We carry guests and their bags between hotel, clubhouse and golf course.
We want a four-seat self-driving electric golf cart that a person on board can also drive.

1. Volume is 50 carts a year. Aim for a factory cost of €30,000 each, with tooling written off over the first 100.
2. It seats four adults, 150 kg to each pair, and takes 30 kg of bags.
3. It must fit a 3.5 m bay, a 1.6 m gate with mirrors out, and a 2.5 m underpass. Empty mass is at most 800 kg, for our trailer.
4. The step-in is no higher than 300 mm. The loaded cart, standing, clears 100 mm.
5. Top speed stays just under 20 km/h, the limit of its road class. Fully loaded, it climbs and parks on a short 20% ramp, and stops from full speed within 10 m on dry, level ground.
6. It turns round in a 9 m wide yard.
7. Traction is 51 V and 3.5 kW, to suit our service equipment. One charge covers 30 km in three hours. It recharges in 8 hours from 100 to 240 V.
8. The computer steers, drives and brakes. A person can overrule steering and braking by hand and foot, even without power. One push on a button cuts the drives and brings the cart to a stand.
9. It carries our standard lidar: 103 mm across, 72 mm high, one central 1/4-20 thread underneath. The view must be clear all round, down to 10 degrees below level.
10. Wheels interchange with our fleet: 12 x 4 inch rims, 145/70 R12 tyres, four M12 x 1.25 studs on a 100 mm circle.
11. It lives outdoors in rain and sun, 0 to 40 °C.
12. The builder is a small vehicle maker with general machining, sheet metal, welding and assembly. Its lathes take work up to 300 mm long. Regional suppliers cover castings, forgings, plastics, gears, heat treatment, trim, printing and electronics.

# The design

**What the ramp and the step ask for**

Gross mass is my 710 kg budget plus 330 kg, so 1,040 kg. On a 20% ramp the slope pulls 2.0 kN and rolling takes about 0.2 kN. At the 250 mm tyre radius that is 550 N m.

Four abreast will not pass a 1.6 m gate, so I use two rows of two. Back-to-back rows would be shorter, but 3.5 m leaves room for both to face forward.

A 300 mm step-in rules out a stock battery under the floor: the pack is 285 mm high before any ground clearance. It goes under the rear seat, and the floor plate lies at 257 mm on a ladder frame. Lead cells with the same 5.5 kWh, at about 30 Wh/kg, weigh 184 kg against 88 kg for lithium. That makes the cart 806 kg, so lithium it is.

**Getting 12 to 1 under a small wheel**

Hub motors would need 350 N m peak each, two inverters and two parking brakes. One 3.5 kW motor with a gearbox and a differential costs less. 200 rpm at the wheel is 18.8 km/h; at 12.3 to 1 the motor then turns at 2,470 rpm, where the inverter must limit it.

In one stage, an 18-tooth pinion needs a 222-tooth wheel. At module 2 that is 444 mm across, about 26 mm off the ground before it has a case. Two stages, 18/63 and 19/67, keep the case about 125 mm up. At 700 N m peak the final pinion carries 199 N m / 23.75 mm = 8.4 kN, or about 360 MPa at the tooth root (8,400 / (30 x 2.5 x 0.31)). That is past the yield of normalised C45, so the gears are case-hardened 16MnCr5.

The case halves are sand-cast A356, because 50 sets a year will not pay for a die. They get draft, 7 mm side walls and stock on the machined faces. A shim on the cover side sets each shaft's end float.

The half shafts are 458 and 698 mm long, and our lathes take 300 mm. I friction-weld them from one common end, used four times, with a plain bar in the right-hand shaft. Each carries up to 370 N m, when the parking brake closes; at the 21 mm neck that is about 203 MPa, which hardened 42CrMo4 takes. Each also carries its wheel, 42 mm outside the bearing; bending and fatigue at that 25 mm seat have yet to be worked out. Friction welding and grinding at this length still need a supplier.

Case, motor and tubes form a rigid axle on three links and a lateral rod, so its clearance does not change as the springs settle. The payload adds 1.1 kN to each 51 N/mm rear spring, 21 mm of the 55 mm bump travel.

In front, a beam axle would have to pass under frame rails whose undersides are at 180 mm. With 50 mm of travel and a 40 mm beam, 90 mm of clearance is left. Double wishbones avoid that.

**The frame**

Welded S355 tube and laser-cut plate need only a jig. The main rails are 50 x 75 x 3. With 9 kN spread between the axles, each sees 1.2 kN m, or 87 MPa.

Behind the seat the frame steps up over the axle. Each rear damper pushes up with 2.6 kN, 355 mm behind the post. Bare 50 x 50 x 3 tube would see about 118 MPa there, and at three times the load it reaches its yield of 355. A knee gusset moves the critical section 150 mm back, where three times the load gives 205 MPa. The post below the gusset still takes the full moment, about 380 MPa at three times the load before the weight hung behind it is taken off, so its wall must go from 3 to 4 mm. That raises the section modulus from 7.8 to 9.5 cm³ and brings the stress to about 312 MPa; the post still has to pass a load test, on the left with the upper link's push in braking, which adds over a tenth. That comes too near the yield, so the left post needs 5 mm.

**Two drivers, one wheel and one pedal**

With half the gross weight on the front tyres, turning them at a standstill takes about 3.5 kN at the rack at full lock. At 50 mm of rack per turn, that is 28 N m on the column. A bought assist column gives 30 N m rated and 45 peak. Without power the driver needs some 180 N at the rim when standing, and less when rolling, plus the drag of the column's worm gear, still to be measured.

For braking I considered an electro-hydraulic pump beside the foot brake. Instead, a geared actuator pushes the ordinary pedal through a dog. The foot can always press further, and the hydraulics need no power. The actuator's 42 N m at the 48 mm push-rod arm gives 875 N and, leaving out the return spring, 3.1 MPa in the 19 mm master cylinder. With pads at 0.35 friction, the front discs alone slow the cart at 1.7 m/s².

The stop button opens a relay loop that drops the contactor and the feeds to steering and brake motors. A spring-applied brake on the motor then closes. Its 60 N m is 740 N m at the axle, against 500 needed to park on the ramp.

**Seeing over the roof**

Any lower mount puts pillars in the lidar's view, so it stands on a roof pod. Three aluminium posts carry its collar down to a plate bolted to the roof bars, with only the formed lid's 4 mm skin clamped between. The lidar sits in the collar's 104 mm bore on a single screw.

**Panels for 100 carts**

An injection mould for a hood 1.14 m wide might cost €150,000, or €1,500 a cart. A forming mould costs a small fraction of that. Hood, cowl, rear panels and pod are therefore thermoformed ASA; dash and seat pedestal are ABS. They have draft, rounded corners and routed edges; hood, cowl and pod lid get nylon blocks bonded in for their screws. Roof and bumpers are closed hollow shapes, so they are rotomoulded HDPE. Pillars are sawn aluminium profile, with webs for the bolts to clamp on.

Motor, differential, rack, dampers, brakes, wheels and the electronics, except the interface board, are bought.

**Wiring, building, servicing**

The battery feeds the inverter through a 200 A fuse and a contactor. Steering, brake actuator and computer together draw 81 A at 13.5 V when rated; the converter gives 60 A, so a 20 Ah buffer battery covers the rest. Looms run under the floor through grommets and part at plugs for hood, dash, tail, roof and pod. Phase cables and a brake hose hang in loops to the moving axle.

The frame is welded and painted first. Front corners and rear axle are built on benches and bolted in. Pedals, battery, body, seats, roof and pod follow, and the wheels go on last. For service, both cushions tip forward over the electrics, and hood and cowl each come off by four screws.

**Check against the brief**

- Volume: one cart a week suits processes with light tooling; the builder's hours have yet to be added up.
- Cost: not costed; parts, labour and a hundredth of the tooling must be summed against €30,000 before release. Formed panels, flat laser-cut plates, bought drive units and the common shaft end serve it.
- Seats: met, two cushions 1,078 and 1,180 mm wide. Payload: to be tested, above all at the rear posts.
- Size: met, about 3,125 mm long, 1,400 over the mirrors and 2,263 high.
- Mass: 710 kg by budget, to be weighed.
- Step-in: met, 266 mm at the sill.
- Clearance: 127 mm under the gearcase, less some 15 to 20 of tyre squash when loaded. That is a thin margin over 100, to be measured. At full front bump the suspension towers come down to about 100 before any squash.
- Speed: met, 18.8 km/h with the inverter's limit.
- Ramp: met on torque, 700 N m against 550; motor heating to be tested. Rated torque alone holds only about 4.5%.
- Stopping: 9.1 m by calculation, including 0.2 s of pedal travel and ignoring the rear drums and the return spring; to be tested. The spring takes up to 100 N, which would make it 10.2 m, so the actuator must give some 47 N m, above its rated 42 but within its peak of 100. Down the ramp the actuator must use its peak torque.
- Turning: about 8.1 m over the bumper corners, to be tested. The inside wheel reaches about 42 degrees where free rolling wants 49, so tyres scrub at full lock.
- Traction rating: met, 51 V and 3.5 kW.
- Range: about 3.3 of 5.5 kWh for 30 km, to be tested.
- Charging: met, about 6 hours at 1 kW.
- Overruling and stop button: the foot brake is met in layout: some 150 N on the pedal matches the actuator's 875 N. At the wheel the computer must yield to the column's torque sensor, or the driver fights up to 290 N at the rim. The button stops the cart in about 5 m on the level if the rear tyres grip, but in nearer 15 m down the ramp. So the loop must leave the brake motor fed and make it press the pedal, even if the computer has failed. To be tested, also for a tail that swings out when drums and spring brake together lock the rear wheels.
- Lidar: met, clear to 12.7 degrees, where the collar's rim cuts in. Something half a metre high is hidden within about 7.6 m, so near-range sensors that stop the cart must be added all round, those ahead seeing further than the 9.1 m it takes to stop, and an attendant must sit at the wheel until they have been tested.
- Wheels: met, with the brief's rim, tyre, studs and circle.
- Weather: to be tested. The battery bay is shielded but not sealed, the interface board is uncoated, and some tube ends are open. The board must be coated, the tube ends capped, and the units in the bay, under the front seat and on the open rear deck bought in splash-proof cases. Sun embrittles ABS, so dash, pedestal, the front backrests' shells and the interface box's lid need an ASA cap layer. Temperatures in bay, pedestal and pod on a 40 °C day must be calculated.

Other weak spots remain. The roof is screwed down 1,560 mm ahead of its rear rack bolts. HDPE grows about 0.23 mm per degree over that length, which uses up the 3 mm round the sleeves in 13 degrees; those holes should become slots. One line passes 0.6 mm from a knuckle's edge and needs a clip. Screw heads bear on the front armrests' cast skin, which wants spot-facing.

I have yet to put any of these changes into the model that follows. Posts, half shafts, stop loop, a computer that yields at the wheel, protection from rain, sun and heat, roof slots and the line's clip hold up the cart's release; the near-range sensors hold up running without an attendant.

design.py (build123d, millimetres) builds the pieces and their assembly, and ends with product, the parts list, where each made piece names the folder of its shop programs. Its other words: bodies: what moves as one, the first standing still; joins: how the copies of a body hold; joints: a tree, each at 0 in the pose drawn; stops: copies that meet at the end of a range; loops: pins that close a linkage; couples: gears, screws, belts and cables; rolls: how it runs on the floor; springs: their two ends; cables: drawn only; order: each copy with the way it comes from, and how far; show: about six seconds of the product at work; along: threaded on before the wire is fixed; carries: the load of its use; yearly: how many are made in a year; spec: the ratings, loads, sizes and flows of such a product; drives: what moves each axis; tools: tool points with their payload; tolerances: datums, sizes and fits that matter, by piece. Part 1 of 6:

FILE: design.py
"""Four-seat self-driving electric cart. x runs rearward from the front axle, z is up, the cart's left is -y."""
import math
from collections import defaultdict
from contextlib import contextmanager
from functools import cache, wraps

from build123d import *


def sin(degrees):
    return math.sin(math.radians(degrees))


def cos(degrees):
    return math.cos(math.radians(degrees))


def tan(degrees):
    return math.tan(math.radians(degrees))


def ring(radius, count, start=0):
    """Points on a bolt circle."""
    return [(radius * cos(start + 360 * k / count), radius * sin(start + 360 * k / count)) for k in range(count)]


def oblong(x0, x1, y0, y1, r=0):
    return [(x0, y0, r), (x1, y0, r), (x1, y1, r), (x0, y1, r)]


def both(half):
    """Corners that are symmetric about x = 0, from those of the +x half."""
    return [*half, *((-p[0], *p[1:]) for p in reversed(half) if p[0])]


def box_tube(w, h, wall):
    return {"type": "box", "w": w, "h": h, "wall": wall, "r": 2 * wall}


def webbed(w, h, r, back=4):
    """An extrusion with two webs along w, between which bolts clamp solid metal; its +w wall is back thick, to be tapped."""
    rooms = [oblong(4 - w / 2, w / 2 - back, low, high, radius) for low, high, radius in ((4 - h / 2, -9, r / 2), (-5, 5, 2), (9, h / 2 - 4, r / 2))]
    return {"type": "polygon", "outline": oblong(-w / 2, w / 2, -h / 2, h / 2, r), "holes": rooms}


def tube(d, wall=0):
    return {"type": "tube", "d": d, "wall": wall} if wall else {"type": "round", "d": d}


def swung(point, pivot, angle):
    u, v = point[0] - pivot[0], point[1] - pivot[1]
    return pivot[0] + u * cos(angle) - v * sin(angle), pivot[1] + u * sin(angle) + v * cos(angle)


# Main sizes
WHEELBASE, TRACK, TYRE_R = 2140, 1130, 250
HUB_FACE = 590  # y of the faces that the wheels bolt to
SIDES = {"left": -1, "right": 1}
T2, T3, T5, T6, T10, T13, T19 = 1.9, 3.04, 4.76, 6.35, 9.53, 12.7, 19.05  # stock plate
PITCH = {3: 0.5, 4: 0.7, 5: 0.8, 6: 1, 8: 1.25, 10: 1.5, 12: 1.75, 16: 2}
CLEAR = {3: 3.4, 4: 4.5, 5: 5.5, 6: 6.6, 8: 9, 10: 11, 12: 13}
RIVET_HOLE, RIVET_HEAD = {5: 7.1, 6: 9.1, 8: 11.1}, 0.5  # rivet nuts lie flush, in a countersink so deep
RIVET_NUT = {5: (5.5, 6.8), 6: (6.5, 8.2), 8: (8, 9.9)}  # length of the thread; reach behind the wall once set
DOWEL_HOLE, STUD_HOLE, PIN_HOLE = {True: 8, False: 8.03}, 12.97, 10.03  # reamed: tight or a slip fit for a dowel; for a wheel stud's knurl; for the clevis pin
STEEL, STRONG, ALU, EXTRUDED = "mild steel S235", "structural steel S355", "aluminium 6061-T6", "aluminium 6063-T6"
BLACK, WHITE, DARK, CREAM = "#1c1c1e paint", "#f4f4f2 paint", "#252527 plastic", "#e6e3d8 plastic"
FIT = 0.02  # interference of pressed seats
SEAT_6204, HOUSING_FIT = 20.01, 0.01  # k5 on the shafts, J7 in the aluminium gearcase
X, Y, Z = Vector(1, 0, 0), Vector(0, 1, 0), Vector(0, 0, 1)

# Ladder frame of welded tube
DECK = 255  # top of the rails
FLOOR = DECK + T2
RAIL_Y, RAIL_X = 325, (350, 1850)
SIDE_Y = 650  # outer face of the side rails
CROSS_X, OUTRIGGER_X = (720, 890, 1250, 1560, 1830), (890, 1250, 1560)
NOSE_Y, NOSE_X, NOSE_Z = 150, -338, 205  # front rails
TOWER_X = 70  # inner faces of the suspension towers
SEAT_Z = 606  # top of the rear seat frame and upper rails
TAIL_X = 2440  # rear face of the frame
PILLAR_Y, PILLAR_X = 545, 2255  # inner faces of all pillars; middle of the rear ones
BEAM = (TOWER_X + T5 + 20, 780)  # steering beam
SCUTTLE = (-TOWER_X - T5 - 20, 620)  # tube under the hood
BULKHEAD = [(TOWER_X + T5, 655), (TOWER_X + T5, 622), (128, 622), (208, 566), (262, 490), (290, 385), (324, FLOOR), (350, FLOOR)]  # clear of the tyres at full lock and bump
RAIL, POST, CROSS, SQUARE, LIGHT = box_tube(50, 75, 3), box_tube(50, 50, 3), box_tube(40, 50, 3), box_tube(40, 40, 3), box_tube(30, 30, 3)

BULKHEAD_Y, BULKHEAD_WAY, BULKHEAD_WAYS = 582, 102, (10, 55, 100)  # brake pipes and lamp looms; signal looms; steering and brake feeds
WAY_HOLE, WAY_BORE, FRAME_WAY_Z = 35, 28, DECK - 40  # grommets that a loom's plug passes; the same three ways go through the front crossmember
HEEL_X, HEEL_T = 1580, 0.91  # front of the rear seat frame; the panel under it
HEEL = [(1510, FLOOR), (1516, 430), (1540, 520), (1535, 543), (1545, 562), (HEEL_X, 571), (HEEL_X, SEAT_Z - 3)]
SEAT_WAYS, BAY_WAY = [(830, 235), (830, -46), (940, -46)], (1638, 225)  # the looms come up here
FLOOR_WAYS = [*SEAT_WAYS, BAY_WAY]
WALL_T, PHASE_WAYS, SENSOR_WAY, LOOM_WAYS = 1.52, [(275, 525), (275, 480), (275, 435)], (400, 400), [(225, 525), (180, 525)]  # (y, z) in the power bay's rear wall
COVER_Z, COVER_Y, COVER_SCREWS = SEAT_Z - 8, 453, (1650, 1810)
ANCHOR_X, ANCHOR_Y = (848, 950), RAIL_Y + 39  # the front seat is bolted down here
TOWER_WEB_Y = 234

# Double wishbones, 5 degrees of caster
ARM_Y, BALL_Y, LOWER_Z, UPPER_Z, CASTER = 260, 485, 175, 345, 5
BALL_X = (UPPER_Z - LOWER_Z) / 2 * tan(CASTER)  # the upper ball lies so far behind the axle, the lower one ahead
ARM_SWING = (-7, 13)  # droop, bump
STUD, STUD_D, TAPER = 22, 15.6, 8  # ball joints: from the ball's centre to the lug; there the stud is so thick, and tapers 1 in 8
JOINT_D, JOINT_BORE = 38, 37.96  # the joint's housing, and its seat in the wishbone
PIVOT_D, PIVOT_SHIM = 30, 1  # a shim, picked to suit the welded towers, fills the room that lets a wishbone in
PIVOT_L = 2 * TOWER_X - PIVOT_SHIM
WEB_Y, HUB_Y = 503, 530
STUD_PCD, WHEEL_THREAD = 100, {"d": 12, "pitch": 1.25}  # four wheel studs
HUB_SEAT, HUB_BEARING_W = 7, 43  # the front wheel bearing begins so deep in its hub, behind a circlip
CIRCLIP_GROOVE = (55, HUB_SEAT - 2.15, HUB_SEAT)  # DIN 472, 52 x 2
# Coil-over dampers; the rubber eyes of the front ones are drawn solid
EYE_W, EYE_GAP, BOSS_GAP = 31.6, 32, 32.6
REAR_EYES = ((2215, 190), (PILLAR_X, 580))
DAMPER_L = math.dist(*REAR_EYES)
DAMPER_FOOT = (410, 207)
DAMPER_TOP = (310, DAMPER_FOOT[1] + math.sqrt(DAMPER_L ** 2 - (DAMPER_FOOT[0] - 310) ** 2))
SPRING_TOP, SPRING_D, SPRING_COILS = 355, 80, 7
SPRING_WIRE, SPRING_L, SPRING_FREE = {"Front": 12, "Rear": 10.5}, {"Front": 170, "Rear": 180}, {"Front": 189, "Rear": 209}  # 93 and 51 N/mm
BUFFER_L, BUFFER_SQUEEZE = 56, 14  # a rubber on each damper's rod takes the last of the bump stroke
SPRING_SEAT = {end: SPRING_TOP - length for end, length in SPRING_L.items()}
STROKE = {"Front": [abs(DAMPER_L - math.dist(swung(DAMPER_FOOT, (ARM_Y, LOWER_Z), a), DAMPER_TOP)) for a in ARM_SWING[::-1]], "Rear": [55, 25]}  # bump, droop
# Steering: the rack lies ahead of the axle, so its pinion meshes from below, and a left turn moves it to the left
RACK_X, RACK_Z, RACK_END, RACK_TRAVEL = -110, 300, 318, 75
TIE_Y, TIE_THREAD = 515, {"d": 14, "pitch": 1.5}
RACK_HALF, TIE_SHANK = RACK_END - 20, 62  # the bar ends behind the inner balls; a tie rod end's shank
COLUMN_Y, RAKE, STEER_TURN = -200, 39, 540
COLUMN = Vector(sin(RAKE), 0, cos(RAKE))
PINION = Vector(RACK_X + 17 * cos(RAKE), COLUMN_Y, RACK_Z - 17 * sin(RAKE))
ASSIST_S, WHEEL_S = 515, 937  # along the column from the pinion
YOKE_S, YOKE_L, YOKE_WAY = (50, ASSIST_S - 20), 28, 52  # ends of the intermediate shaft; its clamps; the holes that it passes
PINCH = (11.7, 12)  # the pinch bolts lie so far off the axis, with their heads so far to the side

BEAM_HALF = 562.4  # the steering beam ends on its caps, inside the dash

# Transaxle: two spur stages, 12.3 to 1, and a bevel differential
FIRST, FINAL = (2, 18, 63), (2.5, 19, 67)  # module, teeth of pinion and wheel
BACKLASH = 0.15
COUNTER_U = FINAL[0] * (FINAL[1] + FINAL[2]) / 2
INPUT_U = COUNTER_U + FIRST[0] * (FIRST[1] + FIRST[2]) / 2
CASE_AT, CASE_WAY = Vector(WHEELBASE, -120, TYRE_R), Vector(-cos(50), 0, sin(50))
CASE = [(-100, -103, 95), (276, -88, 82), (276, 88, 82), (-100, 103, 95)]
CASE_H, CASE_ROOM, CASE_WALL, CASE_BACK, CASE_FLANGE, SEAT_W = 64, 46, 7, 10, 12, 36
CASE_BOLTS = [(-110, 0), (286, 0), *((u, s * v) for u, v in ((-71, 83), (30, 108), (150, 103), (260, 69)) for s in (-1, 1))]
CASE_DOWELS = [(-95, 52), (200, -101)]  # tight in the motor's half, a slip fit in the cover
FLANGE_BOLTS, FLANGE_DOWELS = ring(46, 6, 30), ring(46, 2)
SHIM_ROOM, END_FLOAT = 1, 0.15  # each shaft has a shim on the cover's side, picked at assembly to leave this float
SPLINE, SPLINE_PLAY = (0.8, 29), 0.04  # module and teeth at both ends of the half shafts
RELIEF_D, RELIEF_L = 21, 9  # room for the hob behind each spline
SHAFT_SEAT = (25.01, 80)  # for the oil seal at one end, for bearing and hub at the other
SPLINE_L, SPLINE_BORE, SHAFT_BAR, SHAFT_START = 31, 21.9, 30, 17  # a shaft starts so far from the split, and floats 3 in its side gear
# Rigid axle on two lower links, an upper link and a lateral rod, with a pillow ball at every end, so that it can roll
SWING_Y, LOWER_LINK = RAIL_Y + 90, ((1640, 195), (2080, 190))
UPPER_LINK_Y, UPPER_LINK = -RAIL_Y, ((1932, 365), (2180, 365))
LINK_TUBE, LINK_EYE, LINK_BUSH, LINK_GAP, LINK_PLAY = tube(25, 3), (46, 28), 36, 50, 0.6  # the bolt draws a fork's play shut
LINK_START = 20  # from an eye's middle to the sawn end of the tube
BACKPLATE_Y = 530
ROD_X, ROD_Y, FORK_X = 2290, (300, -RAIL_Y), 50  # on the axle, on the frame
ROD_Z = [TYRE_R + 25 + T13 + LINK_GAP / 2 + rise for rise in (0, 15)]  # the rod is level at half travel

# Service brake: the actuator's dog pushes the pedal, and the driver can always press further
PEDAL = Vector(290, -92, 720)
PEDAL_LEAN, PEDAL_SWING, PEDAL_HALF, PEDAL_DOG = 14, 24, 16, 85
PEDAL_KNEE, TOE_L, TOE_ANGLE = 160, 168, 32  # cranked, to clear the bulkhead at full travel
BOX_Y = (-137, -47)  # outer faces of the pedal box
PEDAL_ARM, CLEVIS_L, ROD_BALL = 48, 40, 16  # the push rod is pinned to the pedal, and its ball lies so deep in the cylinder
MASTER_X, MASTER_Z, CLEVIS_X = 205, PEDAL.Z - PEDAL_ARM * cos(PEDAL_LEAN), PEDAL.X + PEDAL_ARM * sin(PEDAL_LEAN)
MASTER_STROKE, MASTER_PORTS = PEDAL_ARM * (sin(PEDAL_LEAN) + sin(PEDAL_SWING - PEDAL_LEAN)), (-62, -104)  # outlets of the front and the rear circuit
RETURN_L, RETURN_FREE, RETURN_D, RETURN_WIRE, RETURN_COILS = CLEVIS_X - CLEVIS_L - 7 - MASTER_X, 68, 18, 1.8, 9
ACCELERATOR_BASE, TREADLE_LEAN, TREADLE_SWING = (385, 515, -15, 85), 45, 15

# Bodywork
SKIN, COWL_SKIN, ROTO = 3, 4, 4  # walls of formed panels and of rotomoulded bumpers
BLEND = 6  # radius in the hollow corners of formed panels
SLOPE = Plane((0, 0, 0), x_dir=(0, -1, 0), z_dir=(-1, 0, 1))  # the cowl's opening is drawn on this plane: across, up the slope
HOOD_SEAM = [(200, 211, 12), (322, 176, 12), (498, 204, 30), (574, 366, 12)]
HOOD_Y, HOOD_EDGE = 571, [(200, 589, 12), (322, 539, 12), (497, 552, 30), (533, 627, 200), (571, 684, 20)]
LAMP_WINDOW = [(292, 590, 10), (345, 568, 10), (492, 578, 16), (522, 650, 16), (370, 664, 16), (300, 630, 10)]
LAMP_BACK, HEADLAMP, INDICATOR = -200, (415, 617), (483, 628)
COWL_BOTTOM, FENDER_Y, FENDER_INNER, HOOD_PROUD = 456, 624, 594, 14
FRONT_ARCH = [(-268, 440), (-246, 492, 40), (-196, 550, 150), (-96, 598, 200), (40, 606, 400), (140, 600, 8), (112, 664, 60), (62, 716, 20), (62, 780)]
BUMPER = [(-358, 240, 22), (-412, 240, 24), (-428, 320, 60), (-452, 390, 30), (-347, 438, 22), (-347, 360, 200)]
BUMPER_BOW, BUMPER_Y, PLATE_X = 2400, 600, -460
DASH = Plane((-90, 0, 722), x_dir=(cos(18), 0, -sin(18)), z_dir=(sin(18), 0, cos(18)))
DASH_Y, CONSOLE_H = 580, 195
PANEL_Y, PANEL_DEPTH, PANEL_BOTTOM, LEDGE_Z = 505, 100, 268, 597
REAR_BODY = [(1498, 150, 40), (1503, 430, 400), (1553, LEDGE_Z, 48), (1925, LEDGE_Z, 20), (1962, 714, 45), (2160, 678, 400), (2308, 678, 38), (2332, 545, 38), (2170, 622, 260), (1958, 580, 260), (1815, 395, 260), (1808, 150, 40)]
REAR_FLARE = [(1843, 150, 22), (1850, 385, 225), (1978, 547, 225), (2165, 586, 225), (2342, 511, 300), (2450, 383, 300), (2500, 285, 100), (2500, 150, 22),
              (2565, 150, 22), (2560, 345, 100), (2497, 440, 300), (2390, 568, 340), (2178, 655, 290), (1938, 608, 290), (1783, 405, 290), (1776, 150, 22)]
FLARE_PLAN = [(1700, -40), (2650, -40), (2650, 62), (2300, 130, 700), (2050, 130, 1200), (1700, 100)]
PEDESTAL_TOP = 575.5
TAIL_FROM, TAIL_BOTTOM, TAIL_FACE, TAIL_POD = 2300, 412, 165, 196
REAR_BUMPER = [(TAIL_X, 258, 14), (2604, 258, 16), (2604, 372, 24), (2572, 408, 24), (TAIL_X, 408, 14)]
MAT, DECK_WAY = 5, (2190, 60, 50)
HOOD_SCREW, WING_SCREW, SPLASH_X = (-150, 260, 635), (-92, 596, 608), NOSE_X + 40  # hood and cowl are screwed on from under the nose

# Battery and electrics, under the seats and on the rear deck
BATTERY = (1618, 1843, -440, 150, 285)
POWER_PLATE = (1614, 1846, 250, 450)
DECK_TOP = SEAT_Z + 40 + T3
CONVERTER_SOCKETS = (-60, 0, 60, -90, 90)  # 48 V in, 13.5 V out, interface board, network switch, key line
FUSE_SOCKETS = (-52, -37, -22, -7, 11, 30, 50)  # computer and fan, battery plus and minus, lamps and relay coils, steering, brake, converter
BOARD_SIZE, BOARD_HOLES, BOARD_Z = (100, 130), [(x, y) for x in (-45, 45) for y in (-60, 60)], 9
BOX_SIZE, BOX_WAYS, BOX_SCREWS = (118, 160, 42), (35, -35, 0), [(x, y) for x in (-52, 52) for y in (-73, 73)]
BOX_WAY_D, LAMP_WAY = 22, 12  # holes that the board's and the lamps' plugs pass

# Pillars, windscreen and roof
SCREEN_RAKE = 26.1
SCREEN = Plane((-88, 0, 700), x_dir=(sin(SCREEN_RAKE), 0, cos(SCREEN_RAKE)), z_dir=(-cos(SCREEN_RAKE), 0, sin(SCREEN_RAKE)))  # X up the front pillars, Z forward
PILLAR_FOOT, PILLAR_TOP, PILLAR_W, PILLAR_BOLTS = -80, 1057, 40, (-62, -18)
FRONT_PINS, REAR_PINS = [(-68, -19), (-18, -19)], [(PILLAR_X - 20, 660), (PILLAR_X + 20, 722)]  # two spring pins in each foot hold the canopy fore and aft
PANE_Z, PANE_T, PANE_Y, PANE_FOOT, HINGE_S, PANE_TOP = 27, 5, 542, 12, 548, 1008
HINGE_Z = PANE_Z + PANE_T + 8
HEADER_S, STRIP_TOP = 1024, 940
LATCH_HIGH, LATCH_REACH = (10, 21.4), 36  # two latches on the header hold the upper pane shut, one at the foot holds it folded down
ROOF_UNDER, ROOF_BEND_X, ROOF_R, ROOF_WALL, RAIL_SEAT = 1780, 1100, 2112, 3, 1862
ROOF_CENTRE = Vector(ROOF_BEND_X, 0, ROOF_UNDER - ROOF_R)
ROOF_SECTION = [(720, 1500), (720, 1846), (540, RAIL_SEAT, 300), (440, RAIL_SEAT, 80), (405, 1854, 80), (305, 1858, 80), (270, 1868, 80), (150, 1870, 80), (115, 1862, 80)]
ROOF_PLAN = [(274, 0, 2400), (338, -642, 70), (2538, -642, 170), (2550, 0, 9000), (2538, 642, 170), (338, 642, 70)]
ROOF_FRONT_Z, ROOF_DRAFT = 1652, 14
ROOF_TUBE, ROOF_TUBE_Y, ROOF_TUBE_R, ROOF_TUBE_TURN = box_tube(25, 25, 2.5), PILLAR_Y - T5 - 12.5, 2070, 17.5
ROOF_BOLTS_X, MONITOR_TILT = (1420, 2120), 35
EYELETS = [(327, 360), (354, 360)]  # a shock cord draws each quarter curtain down to its hook plate
ROLL_D, ROLL_Y, STRAPS_X = 78, 592, (625, 890, 1107, 1514, 1841, 2096)
# Seats
FRONT_SEAT = [(742, 0, 4000), (756, -539, 70), (1140, -539, 60), (1140, 539, 60), (756, 539, 70)]
REAR_SEAT = [(1552, 0, 4000), (1566, -590, 70), (1922, -590, 60), (1922, 590, 60), (1566, 590, 70)]
FRONT_SEAT_Z, CUSHION, BOARD, BACK_BOARD, VINYL = 586, 122, 12, 21, 1
SEAT_HINGES = {"Front": (260, 12, 3, 17), "Rear": (230, 21, 0, 15)}  # y; from the pin to the wall; the wall's draft; from the pin to the screws in the board
SEAT_TIP, PIN_DROP, HINGE_DROP = {"Front": 80, "Rear": 90}, 8, 11  # the cushions tip forward past centre; the pin lies under the board, the screws under the pin
FRONT_PAD, REAR_PAD = oblong(-158, 158, -98, 98, 60), oblong(-558, 558, -120, 120, 66)
FRONT_PAD_T, REAR_PAD_T, FRONT_PAD_Y, BACK_SHELL_H = 78, 132, 294, 26
ARM_T, FRONT_ARM_Y, REAR_ARM_Y, ARM_X, ARM_PAINT = 32, 554, 612, {"Front": 968, "Rear": 1815}, "#2d2d2f paint"
FRONT_LOOP = ([(922, 575, 14), (1003, 575, 14), (1272, 880, 40), (1246, 926, 24), (1010, 926, 100), (916, 880, 60)], [(960, 660, 18), (1018, 660, 18), (1200, 882, 14), (1015, 882, 60), (958, 850, 30)])
REAR_LOOP = ([(1760, 570, 16), (1890, 570, 16), (2022, 840, 80), (1985, 934, 50), (1725, 934, 70), (1645, 835, 80)], [(1795, 655, 24), (1868, 655, 24), (1976, 840, 50), (1952, 892, 22), (1748, 892, 40), (1697, 832, 50)])
ARM_LOOPS = {"Front": FRONT_LOOP, "Rear": REAR_LOOP}
GRAB = [(1176, 846), (1338, 1098)]
BACK_BAR = (1278, 846 + (1278 - 1176) * 252 / 162)
BELT_X, BELT_Z = (1212, 1690), 850
# Basket
BASKET_X, BASKET_Y, BASKET_FLOOR, BASKET_RIM = 2590, PILLAR_Y - T5, 755, 945
LOOP = [(PILLAR_X + 25, 1075), (2132, 1075), (2108, 905), (PILLAR_X + 25, 905)]
WIRE_PITCH, WIRE_NOSE, STRAP_L = 72, [(2005, 832), (2030, 812), (2170, BASKET_FLOOR + 10)], 215

# Roof rack and sensor pod
RACK_Y, RACK_RAIL_X, RACK_RAIL_H, RACK_BLOCK_H = 455, (1085, 2320), 42, 24
POD_X, BAR_X, BAR_Y, BAR = 1590, 307, 468, 40
BAR_TOP = RAIL_SEAT + RACK_RAIL_H + RACK_BLOCK_H + BAR
POD_RIM, POD_DEPTH, POD_DRAFT, POD_SKIN = 2030, 95, 12, 4
POD_PLAN = [(sx * x, sy * y, 110) for sx, sy, order in ((1, 1, 1), (-1, 1, -1), (-1, -1, 1), (1, -1, -1)) for x, y in ((445, 170), (235, 480))[::order]]
LID_SPAN, LID_BLEND, LID_GAP, SEAL_T = 450, 12, 3.5, 5
LID_STEPS = [(1.005, -8), (0.995, 8), (0.8, 16), (0.78, 21), (0.62, 29), (0.6, 34), (0.45, 41), (0.43, 46), (0.2, 54)]  # share of the plan, height
NECK_TOP, COLLAR_D, COLLAR_H, COLLAR_FLOOR, POST_R = 2183, 168, 26, 8, 66
POD_WINDOW = (66, 15, 53)  # half width, and from where to where under the rim; its corners are square
WINDOW_CUTTER = (-445, 50)  # x and diameter of the disc that cuts it
POD_FLOOR = BAR_TOP + POD_SKIN + T6
LID_POST = (110, 400)  # four posts draw the lid down on its foam seal
LID_OPENING, LIDAR_LEAD, CONDUIT_AT = 100, 32, (685, -300)


def path(points, radii, closed=False):
    """Lines through the points, with an arc of the given radius at each corner."""
    spans = []
    for k, (p, r) in enumerate(zip(points, radii)):
        if not r or not closed and k in (0, len(points) - 1):
            spans.append((p, None, p))
            continue
        a, b = (points[k - 1] - p).normalized(), (points[(k + 1) % len(points)] - p).normalized()
        half = a.get_angle(b) / 2
        spans.append((p + a * (r / tan(half)), p + (a + b).normalized() * (r / sin(half) - r), p + b * (r / tan(half))))
    edges = []
    for k, (start, mid, end) in enumerate(spans):
        if mid is not None:
            edges.append(Edge.make_three_point_arc(start, mid, end))
        if (closed or k < len(spans) - 1) and (spans[(k + 1) % len(spans)][0] - end).length > 1e-6:
            edges.append(Edge.make_line(end, spans[(k + 1) % len(spans)][0]))
    return Wire(edges)


def sketch(corners, inset=0.0, on=Plane.XY):
    """A face inside the corners (x, y, radius), drawn in by inset all round."""
    points = [Vector(c[0], c[1]) for c in corners]
    turn = math.copysign(1, sum(a.cross(b).Z for a, b in zip(points, points[1:] + points[:1])))
    moved, radii = [], []
    for k, (p, c) in enumerate(zip(points, corners)):
        a, b = (p - points[k - 1]).normalized(), (points[(k + 1) % len(points)] - p).normalized()
        moved.append(p + Z.cross(a + b) * (turn * inset / (1 + a.dot(b))))
        radii.append(c[2] - inset * math.copysign(1, turn * a.cross(b).Z) if len(c) > 2 and c[2] else 0)
    step = int(turn)
    return on * Face(path(moved[::step], radii[::step], closed=True))


def disc(d, x=0, y=0, on=Plane.XY):
    return on * Face(Wire.make_circle(d / 2, Plane((x, y, 0))))


def rod(d, start, end):
    start, end = Vector(start), Vector(end)
    return Solid.make_cylinder(d / 2, (end - start).length, Plane(start, z_dir=end - start))


def block(x0, x1, y0, y1, z0, z1, r=0):
    solid = Solid.make_box(x1 - x0, y1 - y0, z1 - z0, Plane((x0, y0, z0)))
    return solid.fillet(r, solid.edges()) if r else solid


def prism(corners, z0, z1, on=Plane.XY, inset=0.0):
    return Solid.extrude(sketch(corners, inset, on.offset(z0)), on.z_dir * (z1 - z0))


def spun(corners, inset=0.0):
    """The corners (radius, z) revolved about Z."""
    return Solid.revolve(sketch(corners, inset, Plane.XZ), 360, Axis.Z)


def pad(corners, z0, z1, edge, draft=3, wall=0.0, on=Plane.XY):
    """A drafted boss on the corners from z0 to z1, its top edge rounded; with wall, the room inside such a skin."""
    levels = [sketch(corners, wall / cos(draft) + (z - z0) * tan(draft), Plane.XY.offset(z)).outer_wire() for z in (z0, z1 - wall)]
    solid = Solid.make_loft(levels, ruled=True)
    return on * (solid.fillet(edge - wall, solid.faces().sort_by(Axis.Z)[-1].edges()) if edge else solid)


def merged(*solids):
    with BuildPart() as part:
        for solid in solids:
            add(solid)
    return part.part


def blended(part, radius):
    """The part with a fillet in every hollow corner."""
    solid, sides = part.solid(), defaultdict(list)
    for face in solid.faces():
        for edge in face.edges():
            sides[edge].append(face)
    normals = {edge: [face.normal_at(edge @ 0.5) for face in faces] for edge, faces in sides.items() if len(faces) == 2}
    return solid.fillet(radius, [edge for edge, (a, b) in normals.items() if a.get_angle(b) > 3 and solid.is_inside(edge @ 0.5 + (a - b).normalized() * 0.3)])


def plate(corners, t, holes=(), windows=()):
    """A flat piece on z = 0 with round holes (x, y, diameter) and windows."""
    with BuildPart() as part:
        extrude(sketch(corners), amount=t)
        for cutout in [*(disc(d, x, y) for x, y, d in holes), *map(sketch, windows)]:
            extrude(cutout, amount=t, mode=Mode.SUBTRACT)
    return part.part


def section(stock, on):
    """The cross-section of bar, tube or profile."""
    if stock["type"] == "polygon":
        loops = [sketch(c, on=on) for c in (stock["outline"], *stock.get("holes", ()))]
    elif "d" in stock:
        loops = [disc(stock["d"] - 2 * inset, on=on) for inset in sorted({0, stock.get("wall", 0)})]
    else:
        corners = oblong(-stock["w"] / 2, stock["w"] / 2, -stock["h"] / 2, stock["h"] / 2, stock.get("r", 0))
        loops = [sketch(corners, inset, on) for inset in sorted({0, stock.get("wall", 0)})]
    return Face(loops[0].outer_wire(), [face.outer_wire() for face in loops[1:]])


def sawn(stock, length, bevels=(0, 0)):
    """A length of stock along X, w along Y and h along Z; bevels slant its ends about Y."""
    with BuildPart() as part:
        extra = 100 * any(bevels)
        extrude(section(stock, Plane.YZ.offset(-extra)), amount=length + 2 * extra, dir=X)
        if extra:
            split(bisect_by=Plane((0, 0, 0), z_dir=X - Z * tan(bevels[0])))
            split(bisect_by=Plane((length, 0, 0), z_dir=Z * tan(bevels[1]) - X))
    part.part.blank = {"section": stock, "length": length, "bevels": bevels}
    return part.part


def bent(stock, points, radius):
    """Tube or wire along the points, with bends of one centre-line radius."""
    points = [Vector(p) for p in points]
    heading = (points[1] - points[0]).normalized()
    toward = heading.cross(points[2] - points[1]).cross(heading).normalized()
    with BuildPart() as part:
        sweep(section(stock, Plane(points[0], x_dir=toward, z_dir=heading)), path(points, [radius] * len(points)))
    part.part.blank = {"section": stock, "points": points, "radius": radius}
    return part.part


def folded(points, t, radius, width):
    """Sheet whose underside runs through the points (x, z), width along Y."""
    line = [Vector(*p) for p in points]
    ways = [(b - a).normalized() for a, b in zip(line, line[1:])]
    under, over = [], []
    for k, p in enumerate(line):
        a, b = ways[max(k - 1, 0)], ways[min(k, len(ways) - 1)]
        q, up = p + Z.cross(a + b) * (t / (1 + a.dot(b))), a.cross(b).Z > 0
        bend = 0 < k < len(ways)
        under.append((p.X, p.Y, bend * (radius + t * up)))
        over.append((q.X, q.Y, bend * (radius + t * (not up))))
    with BuildPart() as part:
        extrude(sketch(under + over[::-1], on=Plane.XZ), amount=width / 2, both=True)
    part.part.blank = {"points": points, "t": t, "radius": radius, "width": width}
    return part.part


def turned(outside, inside=(), edge=0.5):
    """Steps (diameter, z where the step ends) from z = 0 up, outside and in the bore; outer corners are chamfered."""
    def steps(rows, sign):
        points, z = [], 0
        for k, (d, end) in enumerate(rows):
            below = d >= 10 and (k == 0 or sign * (d - rows[k - 1][0]) > 2 * edge)
            above = d >= 10 and (k == len(rows) - 1 or sign * (d - rows[k + 1][0]) > 2 * edge)
            points += [(d / 2 - sign * edge, z), (d / 2, z + edge)] if below else [(d / 2, z)]
            points += [(d / 2, end - edge), (d / 2 - sign * edge, end)] if above else [(d / 2, end)]
            z = end
        return points

    skin, bore = steps(outside, 1), steps(inside, -1)
    with BuildPart() as part:
        revolve(sketch(skin + (bore[::-1] or [(0, outside[-1][1]), (0, 0)]), on=Plane.XZ), Axis.Z)
    part.part.blank = {"outside": skin, "inside": bore}
    return part.part


def worked(base, plus=(), minus=()):
    """The base with solids added and then cut away."""
    with BuildPart() as part:
        add(base)
        for solid in plus:
            add(solid)
        for solid in minus:
            add(solid, mode=Mode.SUBTRACT)
    part.part.blank = getattr(base, "blank", None)
    return part.part


# The parts list. A piece gets its screw holes from the fastenings that the assembly puts through it.
PIECES, PLACES, HOLES = {}, defaultdict(list), defaultdict(list)
BODIES, BODY_OF, JOINS, STEPS = defaultdict(list), {}, [], [[]]


def drilled(hole):
    """The solid of a screw hole; a tapped one has its pilot and point beyond the thread."""
    at, way, d, depth, tapped = hole
    pilot, deep = (d - PITCH[d]) / 2 if tapped else 0, depth + 2 * PITCH.get(d, 0)
    corners = [(d / 2, depth), (pilot, depth), (pilot, deep), (0, deep + pilot / tan(59))] if tapped else [(d / 2, depth), (0, depth)]
    mouth = [(0, -0.3), (d / 2 + RIVET_HEAD + 0.5, -0.3), (d / 2, RIVET_HEAD + 0.2)] if d in RIVET_HOLE.values() else [(0, 0), (d / 2, 0)]
    return Plane(at, z_dir=way) * spun(mouth + corners)


def listed(name, entry):
    def register(build):
        PIECES[name] = entry

        @cache
        @wraps(build)
        def make():
            holes = [drilled(hole) for hole in HOLES[name]]
            part = worked(build(), minus=filter(None, (holes[:1], holes[1:])))
            part.label = name
            return part
        return make
    return register


def made(name, material, finish, **more):
    return listed(name, {"folder": name.lower().replace(" ", "_"), "material": material, "finish": finish, **more})


def bought(name, what, finish, grams=None, **more):
    return listed(name, {"bought": what, "finish": finish, **({"grams": grams} if grams else {}), **more})


def aim(at, way, x_dir=None):
    """Places a piece with its Z along way."""
    way = Vector(way).normalized()
    return Plane(at, x_dir=x_dir or (Y if abs(way.X) > 0.9 else (X - way * way.X)), z_dir=way).location


def along(at, way, up=Z):
    """Places a piece with its X along way."""
    return Plane(at, x_dir=way, z_dir=up).location


def across(x):
    """Places a plate drawn in (y, z) with its front face at x."""
    return Plane.YZ.offset(x).location


def flank(y0, y1):
    """Places a plate drawn in (x, z) between y0 and y1."""
    return Plane.XZ.offset(-max(y0, y1)).location


def spot(place, *point):
    return (place * Pos(*point)).position


def heading(place):
    return spot(place, 0, 0, 1) - place.position


def place_of(copy):
    name, _, number = copy.rpartition("-")
    return PLACES[name][int(number) - 1]


def copy_at(name, place, body):
    PLACES[name].append(place)
    copy = f"{name}-{len(PLACES[name])}"
    BODIES[body].append(copy)
    BODY_OF[copy] = body
    return copy


def step(copies, way, travel):
    """One step of the assembly; way is a direction, a list of moves from the place outward, or how it is formed in place."""
    if isinstance(way, str):
        STEPS[-1].append({"put": copies, "in_place": way})
    elif isinstance(way, list):
        STEPS[-1].append({"put": copies, "path": way})
    else:
        STEPS[-1].append({"put": copies, "from": Vector(way).normalized(), "travel": travel})


def join(copy, **joins):
    for kind, others in joins.items():
        JOINS.extend([copy, other, kind] for other in ([others] if isinstance(others, str) else others))


def put(name, place, way=Z, body="frame", travel=400, **joins):
    copy = copy_at(name, place, body)
    step([copy], way, travel)
    join(copy, **joins)
    return copy


def put_unit(parts, place, way, travel=400):
    """The parts (name, body) of one bought unit, in one step."""
    copies = [copy_at(name, place, body) for name, body in parts]
    step(copies, way, travel)
    return copies


@contextmanager
def bench(name, way, travel=600):
    """What is put inside is built aside, and then fitted as one."""
    STEPS.append([])
    yield
    steps = STEPS.pop()
    STEPS[-1].append({"group": name, "steps": steps})
    step(["@" + name], way, travel)


def hole(copy, at, way, d, depth, tapped=False):
    back = place_of(copy).inverse()
    start, end = (spot(back, *(Vector(at) + Vector(way).normalized() * s)) for s in (0, depth))
    known = HOLES[copy.rpartition("-")[0]]
    if not any((start - old[0]).length < 0.01 and d == old[2] for old in known):
        known.append((start, (end - start).normalized(), d, depth, tapped))


SCREWS = {"Hex bolt": "ISO4017", "Cap screw": "ISO4762", "Button screw": "ISO7380"}


def screws(kind, d, length, points, way, through, into=None, grip=None, rivet=None, wall=3, clear=None, then=None, nut_then=None):
    """Screws with their heads at the points, driven along way: tapped into a piece, into rivet nuts in its wall at the depth rivet, or with
    locknuts at the grip. Those without a locknut carry a polyamide locking patch (DIN 267-28). then is a further move on their way out."""
    name, way = f"{kind} M{d}x{length}" + ("" if grip else ", thread lock"), Vector(way).normalized()
    through, points = [through] if isinstance(through, str) else through, [Vector(p) for p in points]
    PIECES[name] = {"bought": f"{SCREWS[kind]} M{d}x{length}", "finish": "zinc steel" if kind == "Hex bolt" else "blackened steel"}
    body = BODY_OF[into or through[0]]
    for p in points:
        for copy in through:
            hole(copy, p - way, way, clear or CLEAR[d], length + 1)
        if into and not rivet:
            hole(into, p, way, d, length + 1.5 * PITCH[d], tapped=True)
    if rivet:
        rivet_nuts(d, [p + way * rivet for p in points], way, into, wall, before=through[0])
    step([copy_at(name, aim(p, -way), body) for p in points], [way * -(length + 2), then] if then else -way, length + 5)
    if grip:
        nuts(d, [p + way * grip for p in points], way, body, [way * (length - grip + 1), nut_then] if nut_then else None)


def copies_in(entry):
    return entry.get("put") or [copy for inner in entry["steps"] for copy in copies_in(inner)]


def rivet_nuts(d, points, way, into, wall=3, before=None):
    """Set in a thin wall at the points, before the copy that will cover them is put."""
    name, (thread, behind) = f"{'Long rivet' if wall > 3 else 'Rivet'} nut M{d}", RIVET_NUT[d]
    PIECES[name] = {"bought": f"blind rivet nut M{d}, reduced countersunk head, sheet {'3-5.5' if wall > 3 else '0.5-3'}, steel", "finish": "zinc steel", "set": True,
                    "threads": [{"male": False, "d": d, "pitch": PITCH[d], "from": [0, 0, thread - wall - behind], "to": [0, 0, -wall - behind]}]}
    copies = [copy_at(name, aim(p, -way), BODY_OF[into]) for p in points]
    for copy, p in zip(copies, points):
        hole(into, p, way, RIVET_HOLE[d], wall + 1.5)
        join(copy, crimp=into)
    step(copies, -way, 20)
    if before:
        entry = STEPS[-1].pop()
        STEPS[-1].insert(next(k for k, known in enumerate(STEPS[-1]) if before in copies_in(known)), entry)


def inserts(d, points, way, into, depth=15):
    """Heat-set in a printed piece."""
    for at in points:
        put(f"Insert M{d}", aim(at, -way), -way, travel=20, press=into)
        hole(into, at, way, d + 1, depth)


def nuts(d, points, way, body, moves=None):
    PIECES[f"Locknut M{d}"] = {"bought": f"ISO10511 M{d}", "finish": "zinc steel"}
    step([copy_at(f"Locknut M{d}", aim(p, way), body) for p in points], moves or way, 25)


# Standard parts
HEX = {4: (7, 2.8, 3.2, 5), 5: (8, 3.5, 4.7, 6.3), 6: (10, 4, 5.2, 7), 8: (13, 5.3, 6.8, 9.2), 10: (16, 6.4, 8.4, 11.4), 12: (18, 7.5, 10.8, 14.4)}  # flats, head, nut, locknut
KEY = {3: 2, 4: 2.5, 5: 3, 6: 4, 8: 5, 10: 6}


def hexagon(flats, z0, z1):
    return prism(ring(flats / 2 / cos(30), 6), z0, z1)


@cache
def make_hex_bolt(d, length):
    return merged(hexagon(HEX[d][0], 0, HEX[d][1]), rod(d, (0, 0, 0), (0, 0, -length)))


@cache
def make_cap_screw(d, length):
    head = {3: 5.5, 4: 7, 5: 8.5, 6: 10, 8: 13, 10: 16}[d]
    return worked(rod(head, (0, 0, 0), (0, 0, d)), [rod(d, (0, 0, 0), (0, 0, -length))], [hexagon(KEY[d] + (1 if d > 4 else 0.5), d / 2, d)])


@cache
def make_button_screw(d, length):
    r, high = {3: 5.7, 4: 7.6, 5: 9.5, 6: 10.5, 8: 14, 10: 17.5}[d] / 2, 0.55 * d
    body = spun([(0, -length), (d / 2, -length), (d / 2, 0), (r, 0), (r, 0.2 * high), (0.78 * r, 0.68 * high), (0.45 * r, high), (0, high)])
    return worked(body, minus=[hexagon(KEY[d], 0.4 * high, high)])


@cache
def make_locknut(d):
    flats, _, nut, high = HEX[d]
    return worked(hexagon(flats, 0, nut), [rod(0.92 * flats, (0, 0, nut), (0, 0, high))], [rod(d, (0, 0, 0), (0, 0, high))])


@cache
def make_rivet_nut(d, wall):
    """As set: its neck has folded to a collar behind the wall."""
    r, (thread, behind) = RIVET_HOLE[d] / 2, RIVET_NUT[d]
    neck, end, back = 0.57 * d, -wall - behind, -wall - 0.2
    return spun([(neck, 0), (r + RIVET_HEAD, 0), (r, -RIVET_HEAD), (r, back), (1.2 * r, back), (1.2 * r, back - 1), (r, back - 1), (r, end), (d / 2, end), (d / 2, end + thread), (neck, end + thread)])


def grommet(hole_d, bore, panel):
    """Its groove takes the panel, which lies under z = 0; the tapered lip goes through the hole."""
    r, lip = hole_d / 2, 1.5 + hole_d / 18
    return spun([(bore / 2, 2, 1), (r + lip, 2, 1), (r + lip, 0), (r, 0), (r, -panel), (r + lip / 2, -panel), (r - 0.5, -panel - 2), (bore / 2, -panel - 2, 1)])


@bought("Box grommet", "snap-in rubber grommet for a 22 mm hole, 22 x 18, 2.5 mm panel", "black rubber", 2, material="rubber", flexible=True)
def make_box_grommet():
    return grommet(BOX_WAY_D, 18, 2.5)


@bought("Bulkhead grommet", "snap-in rubber grommet for a 35 mm hole, 35 x 28, 1.5 mm panel", "black rubber", 5, material="rubber", flexible=True)
def make_bulkhead_grommet():
    return grommet(WAY_HOLE, WAY_BORE, 1.52)


@bought("Floor grommet", "snap-in rubber grommet for a 35 mm hole, 35 x 28, 2 mm panel", "black rubber", 5, material="rubber", flexible=True)
def make_floor_grommet():
    return grommet(WAY_HOLE, WAY_BORE, T2)


@bought("Frame grommet", "snap-in rubber grommet for a 35 mm hole, 35 x 28, 3 mm panel", "black rubber", 6, material="rubber", flexible=True)
def make_frame_grommet():
    return grommet(WAY_HOLE, WAY_BORE, 3)


@bought("Column grommet", "split rubber grommet for a 52 mm hole, 52 x 26, 1.5 mm panel", "black rubber", 14, material="rubber", flexible=True)
def make_column_grommet():
    return grommet(YOKE_WAY, 26, 1.52)


@bought("Deck grommet", "snap-in rubber grommet for a 50 mm hole, 50 x 42, 3 mm panel", "black rubber", 10, material="rubber", flexible=True)
def make_deck_grommet():
    return grommet(50, 42, T3)


@bought("Spacer washer", "spacer washer 8.4 x 16 x 4", "zinc steel", 5)
def make_spacer_washer():
    """Carries a screw's clamping force past a plastic shell."""
    return spun(oblong(4.2, 8, 0, 4))


def bearing_ring(bore, outside, width, inner):
    """The inner ring carries the balls, drawn as a rib that runs in the outer ring's groove."""
    track, rib = (bore / 2 + share * (outside - bore) for share in (0.13, 0.22))
    play, back = (0, bore / 2) if inner else (0.05, outside / 2)
    low, high = width / 4 - play, 3 * width / 4 + play
    return spun([(back, 0), (track + 5 * play, 0), (track + 5 * play, low), (rib + play, low), (rib + play, high), (track + 5 * play, high), (track + 5 * play, width), (back, width)])


def put_bearing(size, place, way, inner, outer, travel=120):
    """A ball bearing: each ring goes with its body."""
    return put_unit([(f"Bearing {size} inner ring", inner), (f"Bearing {size} outer ring", outer)], place, way, travel)


# Frame
@made("Main rail", STRONG, BLACK)
def make_main_rail():
    return sawn(RAIL, RAIL_X[1] - RAIL_X[0])


@made("Front crossmember", STRONG, BLACK)
def make_front_crossmember():
    return sawn(box_tube(40, 75, 3), 2 * SIDE_Y - 30)


@made("Crossmember", STRONG, BLACK)
def make_crossmember():
    return sawn(CROSS, 2 * RAIL_Y - 50)


@made("Outrigger", STRONG, BLACK)
def make_outrigger():
    return sawn(CROSS, SIDE_Y - 30 - RAIL_Y - 25)


@made("Side rail", STRONG, BLACK)
def make_side_rail():
    return sawn(box_tube(30, 50, 3), RAIL_X[1] - RAIL_X[0])


@made("Centre rail", STRONG, BLACK)
def make_centre_rail():
    return sawn(POST, CROSS_X[0] - 20 - RAIL_X[0])


@made("Front rail", STRONG, BLACK)
def make_front_rail():
    return sawn(POST, RAIL_X[0] - 40 - NOSE_X)


@made("Bumper beam", STRONG, BLACK)
def make_bumper_beam():
    return sawn(box_tube(40, 75, 3), 2 * NOSE_Y + 50)


@made("Floor plate", STRONG, BLACK)
def make_floor_plate():
    return plate(oblong(RAIL_X[0] - 40, RAIL_X[1], -SIDE_Y + 15, SIDE_Y - 15, 10), T2, holes=[(x, y, WAY_HOLE) for x, y in FLOOR_WAYS])


def tower(top, window):
    """A cross plate that carries the wishbone and damper pivots; top is the +y half of its upper edge."""
    side = [(ARM_Y + 24, LOWER_Z - 24, 20), (ARM_Y + 24, UPPER_Z + 30, 30), (ARM_Y + 10, 470, 60), (DAMPER_TOP[0] + 30, DAMPER_TOP[1] - 20, 30)]
    rails = [oblong(s * NOSE_Y - 25.2, s * NOSE_Y + 25.2, NOSE_Z - 25.2, NOSE_Z + 25.2, 6) for s in (-1, 1)]
    return plate(both(side + top), T5, windows=[*rails, window])


@made("Front tower", STRONG, BLACK)
def make_front_tower():
    """The rack is bolted on under its window; the pinion comes through the notch."""
    sill, notch = RACK_Z + 25, RACK_Z - 30
    return tower([(DAMPER_TOP[0] + 30, SCUTTLE[1] + 15, 10)], [(232, sill, 20), (232, 550, 20), (-232, 550, 20), (-232, notch, 15), (COLUMN_Y + 35, notch, 15), (COLUMN_Y + 35, sill, 15)])


@made("Rear tower", STRONG, BLACK)
def make_rear_tower():
    return tower([(DAMPER_TOP[0] + 30, 660, 20), (270, BEAM[1] + 12, 10)], both([(232, 296, 20), (232, 550, 20)]))


@made("Beam gusset", STRONG, BLACK)
def make_beam_gusset():
    """Stands on a tower tie, and backs the steering beam against the push on the pedal and the pull on the wheel."""
    return plate([(-TOWER_X, 625), (TOWER_X, 625), (TOWER_X, BEAM[1] + 12), (TOWER_X - 20, BEAM[1] + 12, 5), (-TOWER_X, 640, 5)], T5)


@made("Tower tie", STRONG, BLACK)
def make_tower_tie():
    return sawn(SQUARE, 2 * TOWER_X)


@made("Tower web", STRONG, BLACK)
def make_tower_web():
    """Closes the towers to a box, against the wishbones' pull in braking."""
    return plate(oblong(-TOWER_X, TOWER_X, NOSE_Z, 600), T5)


@made("Tower shelf", STRONG, BLACK)
def make_tower_shelf():
    return plate(oblong(-TOWER_X, TOWER_X, 0, TOWER_WEB_Y - NOSE_Y - 25), T5)


@made("Floor anchor", STRONG, BLACK)
def make_floor_anchor():
    return plate(oblong(-17, 17, RAIL_Y + 25 - ANCHOR_Y, 16, 2), T13)


@made("Knee gusset", STRONG, BLACK)
def make_knee_gusset():
    x, z = RAIL_X[1] + 50, SEAT_Z - 50
    return plate([(x, z - 126), (x + 12, z - 126), (x + 150, z - 12), (x + 150, z), (x, z)], T6)


@made("Scuttle tube", STRONG, BLACK)
def make_scuttle_tube():
    return sawn(SQUARE, 2 * (PILLAR_Y - T13))


@made("Bulkhead", "steel DC01", DARK.replace("plastic", "paint"))
def make_bulkhead():
    return folded(BULKHEAD, 1.52, 3, 2 * BULKHEAD_Y)


@made("Rear post", STRONG, BLACK)
def make_rear_post():
    return sawn(POST, SEAT_Z - 50 - (DECK - 75))


@made("Seat cross tube", STRONG, BLACK)
def make_seat_cross_tube():
    return sawn(POST, 970)


@made("Upper rail", STRONG, BLACK)
def make_upper_rail():
    return sawn(POST, TAIL_X - RAIL_X[1] - 50)


@made("Pillar tube", STRONG, BLACK)
def make_pillar_tube():
    return sawn(box_tube(60, 40, 3), 2 * (PILLAR_Y - T13))


@made("Drop post", STRONG, BLACK)
def make_drop_post():
    return sawn(SQUARE, SEAT_Z - 50 - 355)


@made("Rear beam", STRONG, BLACK)
def make_rear_beam():
    return sawn(box_tube(40, 75, 3), 1100)


@made("Seat post", STRONG, BLACK)
def make_seat_post():
    return sawn(LIGHT, SEAT_Z - 30 - FLOOR)


@made("Seat side tube", STRONG, BLACK)
def make_seat_side_tube():
    return sawn(LIGHT, RAIL_X[1] - HEEL_X)


@made("Seat front tube", STRONG, BLACK)
def make_seat_front_tube():
    return sawn(LIGHT, 910)


@made("Bay wall", "steel DC01", BLACK)
def make_bay_wall():
    """Keeps the rear tyres' spray from the battery and the inverter."""
    return plate(oblong(2 - PANEL_Y, PANEL_Y - 2, FLOOR, SEAT_Z - 32), WALL_T, holes=[(y, z, WAY_HOLE) for y, z in (*PHASE_WAYS, SENSOR_WAY, *LOOM_WAYS)])


@made("Cover tab", STEEL, BLACK)
def make_cover_tab():
    return plate(oblong(-15, 15, -18, 15, 2), T6)


@made("Bay cover", "ABS V0", DARK)
def make_bay_cover():
    """Screwed over the 51 V terminals."""
    return plate(oblong(HEEL_X + 32, RAIL_X[1] - 2, -COVER_Y, COVER_Y, 6), 3)


# Front suspension
BALL_JOINT = "load-carrying suspension ball joint, tension type, 28 ball, 1:8 taper stud M12, flanged press-in housing 38, with boot"
STUD_THREAD = [{"male": True, "d": 12, "pitch": 1.75, "from": [0, 0, STUD + T13 - 1], "to": [0, 0, STUD + 30]}]

def taper_stud(ball, neck):
    """The taper ends just inside its lug, so that the nut draws it home; the collar is the boot."""
    small = (STUD_D - (T13 - 1) / TAPER) / 2
    corners = [(0, 5), (neck / 2, 5), (neck / 2, 14), (11, 17), (11, STUD), (STUD_D / 2, STUD), (small, STUD + T13 - 1), (6, STUD + T13 - 1), (6, STUD + 30), (0, STUD + 30)]
    return merged(Solid.make_sphere(ball / 2), spun(corners))


def taper_seat(x, y):
    """The hole for such a stud in a lug; it is wide at z = 0."""
    return Solid.make_cone(STUD_D / 2, (STUD_D - T13 / TAPER) / 2, T13, Plane((x, y, 0)))


@bought("Ball joint socket", BALL_JOINT, "blackened steel", 210)
def make_ball_joint_socket():
    r, seat = JOINT_D / 2, -T13 / 2
    return worked(spun([(0, -19), (r - 3, -19), (r + 3, seat - 4), (r + 3, seat), (r, seat), (r, 8), (r - 1, 9), (0, 9)]), minus=[Solid.make_sphere(14.05), rod(22.5, (0, 0, 0), (0, 0, 10))])


@bought("Ball joint stud", BALL_JOINT, "black rubber", 140, threads=STUD_THREAD)
def make_ball_joint_stud():
    return taper_stud(28, 14)


@bought("Pivot bush", "flanged polyurethane suspension bush 18 x 24 x 25", "black rubber", 10, material="TPU")
def make_pivot_bush():
    return spun([(9.05, 0), (15, 0), (15, 1.9), (12, 1.9), (12, 25), (9.05, 25)])


@made("Wishbone tube", STEEL, BLACK)
def make_wishbone_tube():
    return sawn(tube(PIVOT_D, 3), PIVOT_L - 4)


@made("Wishbone sleeve", STEEL, "zinc steel")
def make_wishbone_sleeve():
    chamfers = [Plane((x, 0, 0), z_dir=X * way) * spun([(8, 0), (10, 0), (10, 2)]) for x, way in ((0, 1), (PIVOT_L, -1))]
    return worked(sawn(tube(18, 2.8), PIVOT_L), minus=chamfers)


@bought("Pivot shim", "shim ring 12.5 x 30, 0.5 to 1.5 thick to suit", "zinc steel", 5)
def make_pivot_shim():
    return spun(oblong(6.25, 15, 0, PIVOT_SHIM))


WISHBONE_EYE = (BALL_X, BALL_Y - ARM_Y)


def wishbone(t, windows):
    """The arm's plate, from the pivot tube to the eye that the ball joint is pressed into; y runs outboard from the pivot."""
    x, y = WISHBONE_EYE
    corners = [(-62, PIVOT_D / 2), (62, PIVOT_D / 2), (62, 40, 20), (46, 155, 20), (x + 28, y + 29, 28), (x - 28, y + 29, 28), (-46, 145, 20), (-62, 40, 20)]
    return plate(corners, t, holes=[(x, y, JOINT_BORE)], windows=windows)


@made("Lower wishbone plate", STRONG, BLACK)
def make_lower_wishbone_plate():
    return wishbone(T13, [])


@made("Upper wishbone plate", STRONG, BLACK)
def make_upper_wishbone_plate():
    return wishbone(T10, [oblong(-27, 27, 45, 143, 22)])


@made("Wishbone rib", STRONG, BLACK)
def make_wishbone_rib():
    y, z = DAMPER_FOOT
    return plate([(ARM_Y + 25, LOWER_Z + T13 / 2), (y - 2, LOWER_Z + T13 / 2), (y + 19, z - 10, 8), (y + 19, z + 22, 18), (ARM_Y + 25, LOWER_Z + 16, 4)], T5)


@made("Damper boss", STEEL, BLACK)
def make_damper_boss():
    return sawn(tube(25.4, 6.35), TOWER_X - BOSS_GAP / 2)


DAMPER = {end: f"coil-over shock absorber, 392 eye to eye, {sum(stroke):.0f} stroke, with end stops" for end, stroke in STROKE.items()}
ROD_THREAD = [{"male": True, "d": 12, "pitch": 1.75, "from": [0, 0, SPRING_TOP], "to": [0, 0, SPRING_TOP + 16]}]


def piston_top(bump, droop):
    return SPRING_TOP - BUFFER_L + BUFFER_SQUEEZE - bump - 15 - droop


def damper_eye(end, z):
    """Its outside and its bore: for the bolt in front, for a pillow ball behind."""
    (d, width), bore = ((30, EYE_W), 12.1) if end == "Front" else (LINK_EYE, LINK_BUSH)
    return [rod(d, (-width / 2, 0, z), (width / 2, 0, z))], [rod(bore, (-20, 0, z), (20, 0, z))]


def damper_body(end):
    (bump, droop), top = STROKE[end], piston_top(*STROKE[end])
    floor, roof, seat = top - 15 - bump, top + droop, SPRING_SEAT[end]
    body = spun([(0, 12), (9, 12), (9, 50), (18, 62), (18, seat - 8), (42, seat - 4), (42, seat), (18, seat), (18, roof + 15), (6.05, roof + 15), (6.05, roof), (15, roof), (15, floor), (0, floor)])
    return worked(body, *damper_eye(end, 0))


def damper_rod(end):
    top = piston_top(*STROKE[end])
    return spun([(0, top - 15), (14.95, top - 15), (14.95, top), (6, top), (6, SPRING_TOP + 16), (0, SPRING_TOP + 16)])


def damper_top(end):
    seat, (eye, bore) = spun([(0, SPRING_TOP), (42, SPRING_TOP), (42, SPRING_TOP + 3), (11, SPRING_TOP + 8), (11, DAMPER_L - 9), (0, DAMPER_L - 9)]), damper_eye(end, DAMPER_L)
    return worked(seat, eye, [*bore, rod(12, (0, 0, SPRING_TOP), (0, 0, SPRING_TOP + 17))])


@bought("Front damper body", DAMPER["Front"], BLACK, 1100)
def make_front_damper_body():
    return damper_body("Front")


@bought("Front damper rod", DAMPER["Front"], "chrome", 190, threads=ROD_THREAD)
def make_front_damper_rod():
    return damper_rod("Front")


@bought("Rear damper body", DAMPER["Rear"], BLACK, 1100)
def make_rear_damper_body():
    return damper_body("Rear")


@bought("Rear damper rod", DAMPER["Rear"], "chrome", 190, threads=ROD_THREAD)
def make_rear_damper_rod():
    return damper_rod("Rear")


EYE_THREAD = [{"male": False, "d": 12, "pitch": 1.75, "from": [0, 0, SPRING_TOP], "to": [0, 0, SPRING_TOP + 17]}]


@bought("Front damper eye", "shock absorber top eye M12 with spring seat and rubber bush", BLACK, 250, threads=EYE_THREAD)
def make_front_damper_eye():
    return damper_top("Front")


@bought("Rear damper eye", "shock absorber top eye M12 with spring seat, bore 36", BLACK, 280, threads=EYE_THREAD)
def make_rear_damper_eye():
    return damper_top("Rear")


@bought("Bump rubber", "shock absorber bump stop 42 x 56 for a 12 mm rod", "black rubber", 60, material="rubber NR")
def make_bump_rubber():
    return spun([(5.8, 0), (15, 0, 3), (19, 12, 5), (15, 20, 3), (21, 30, 5), (17, 40, 3), (21, 46, 3), (21, BUFFER_L), (5.8, BUFFER_L)])


@made("Front spring", "spring steel", BLACK)
def make_front_spring():
    return spun(oblong(SPRING_D / 2 - SPRING_WIRE["Front"], SPRING_D / 2, 0, SPRING_L["Front"]))


@made("Rear spring", "spring steel", BLACK)
def make_rear_spring():
    return spun(oblong(SPRING_D / 2 - SPRING_WIRE["Rear"], SPRING_D / 2, 0, SPRING_L["Rear"]))


CALIPER_BOLTS = [(88, TYRE_R - 34), (88, TYRE_R + 34)]


@made("Knuckle web", STRONG, BLACK)
def make_knuckle_web():
    low, high = LOWER_Z + STUD, UPPER_Z - STUD
    return plate([(-40, low, 5), (102, low, 12), (102, 2 * TYRE_R - low, 12), (36, high, 5), (-40, high, 5)], T10, holes=[(0, TYRE_R, 28.3)])


@made("Knuckle lug", STRONG, BLACK)
def make_knuckle_lug():
    return worked(plate([(-26, WEB_Y - BALL_Y), (-19, -19, 17), (19, -19, 17), (26, WEB_Y - BALL_Y)], T13), minus=[taper_seat(0, 0)])


def steering_arm_plate():
    """The left one, which lies upside down, so that its taper is wide on top."""
    corners = [(-12, WEB_Y), (-12, WEB_Y - 26, 5), (-48, WEB_Y - 34, 30), (RACK_X - 19, TIE_Y - 19, 17), (RACK_X - 19, TIE_Y + 19, 17), (RACK_X + 6, TIE_Y + 19, 8), (-40, WEB_Y + T10), (-40, WEB_Y)]
    return worked(plate(corners, T13), minus=[taper_seat(RACK_X, TIE_Y)])


@made("Left steering arm", STRONG, BLACK)
def make_left_steering_arm():
    return steering_arm_plate()


@made("Right steering arm", STRONG, BLACK)
def make_right_steering_arm():
    return steering_arm_plate().mirror(Plane.XZ)


@made("Stub axle", "alloy steel 42CrMo4", "steel")
def make_stub_axle():
    return turned([(28, T10), (40, 20), (32, HUB_Y - WEB_Y + HUB_SEAT), (25, HUB_Y - WEB_Y + HUB_SEAT + HUB_BEARING_W - 1)])


@made("Front hub", "steel C45", "zinc steel")
def make_front_hub():
    d, z0, z1 = CIRCLIP_GROOVE
    return worked(turned([(68, 43), (124, 55), (60, 66)], [(52 - FIT, HUB_SEAT + HUB_BEARING_W), (45, 66)]), minus=[rod(d, (0, 0, z0), (0, 0, z1))])


WHEEL_BEARING = "double-row taper roller wheel bearing 25 x 52 x 43, sealed and preset"


@bought("Wheel bearing inner ring", WHEEL_BEARING, "steel", 190)
def make_wheel_bearing_inner_ring():
    return bearing_ring(25, 52, HUB_BEARING_W, True)


@bought("Wheel bearing outer ring", WHEEL_BEARING, "steel", 190)
def make_wheel_bearing_outer_ring():
    return bearing_ring(25, 52, HUB_BEARING_W, False)


@bought("Hub circlip", "bore circlip DIN 472 52 x 2, groove 55 x 2.15", "blackened steel", 8.8, material="spring steel", flexible=True)
def make_hub_circlip():
    lugs = [rod(7, (s * 6.8, -22.9, 0), (s * 6.8, -22.9, 2)) for s in (-1, 1)]
    plier_holes = [rod(2.5, (s * 6.8, -22.9, 0), (s * 6.8, -22.9, 2)) for s in (-1, 1)]
    band = worked(rod(54.97, (0, 0, 0), (0, 0, 2)), minus=[rod(47.5, (0, -1, 0), (0, -1, 2))])
    return worked(band, lugs, [block(-3.8, 3.8, -30, 0, 0, 2), *plier_holes])


@made("Hub washer", "steel C45", "zinc steel")
def make_hub_washer():
    return turned([(32, 5)], [(13, 5)])


# The rear wheel bearings are the sealed and greased kind, 6205-2RS; seals and single balls are not drawn
@bought("Bearing 6205 inner ring", "BEARING 6205", "steel")
def make_bearing_6205_inner_ring():
    return bearing_ring(25, 52, 15, True)


@bought("Bearing 6205 outer ring", "BEARING 6205", "steel")
def make_bearing_6205_outer_ring():
    return bearing_ring(25, 52, 15, False)


@bought("Brake disc", "brake disc 190 x 8, 4 x 100", "cast iron", 1900)
def make_brake_disc():
    corners = [(30.1, -5), (63, -5), (63, -45), (95, -45), (95, -37), (68, -37), (68, 0), (30.1, 0)]
    return worked(spun(corners), minus=[rod(13, (x, y, -6), (x, y, 1)) for x, y in ring(STUD_PCD / 2, 4)])
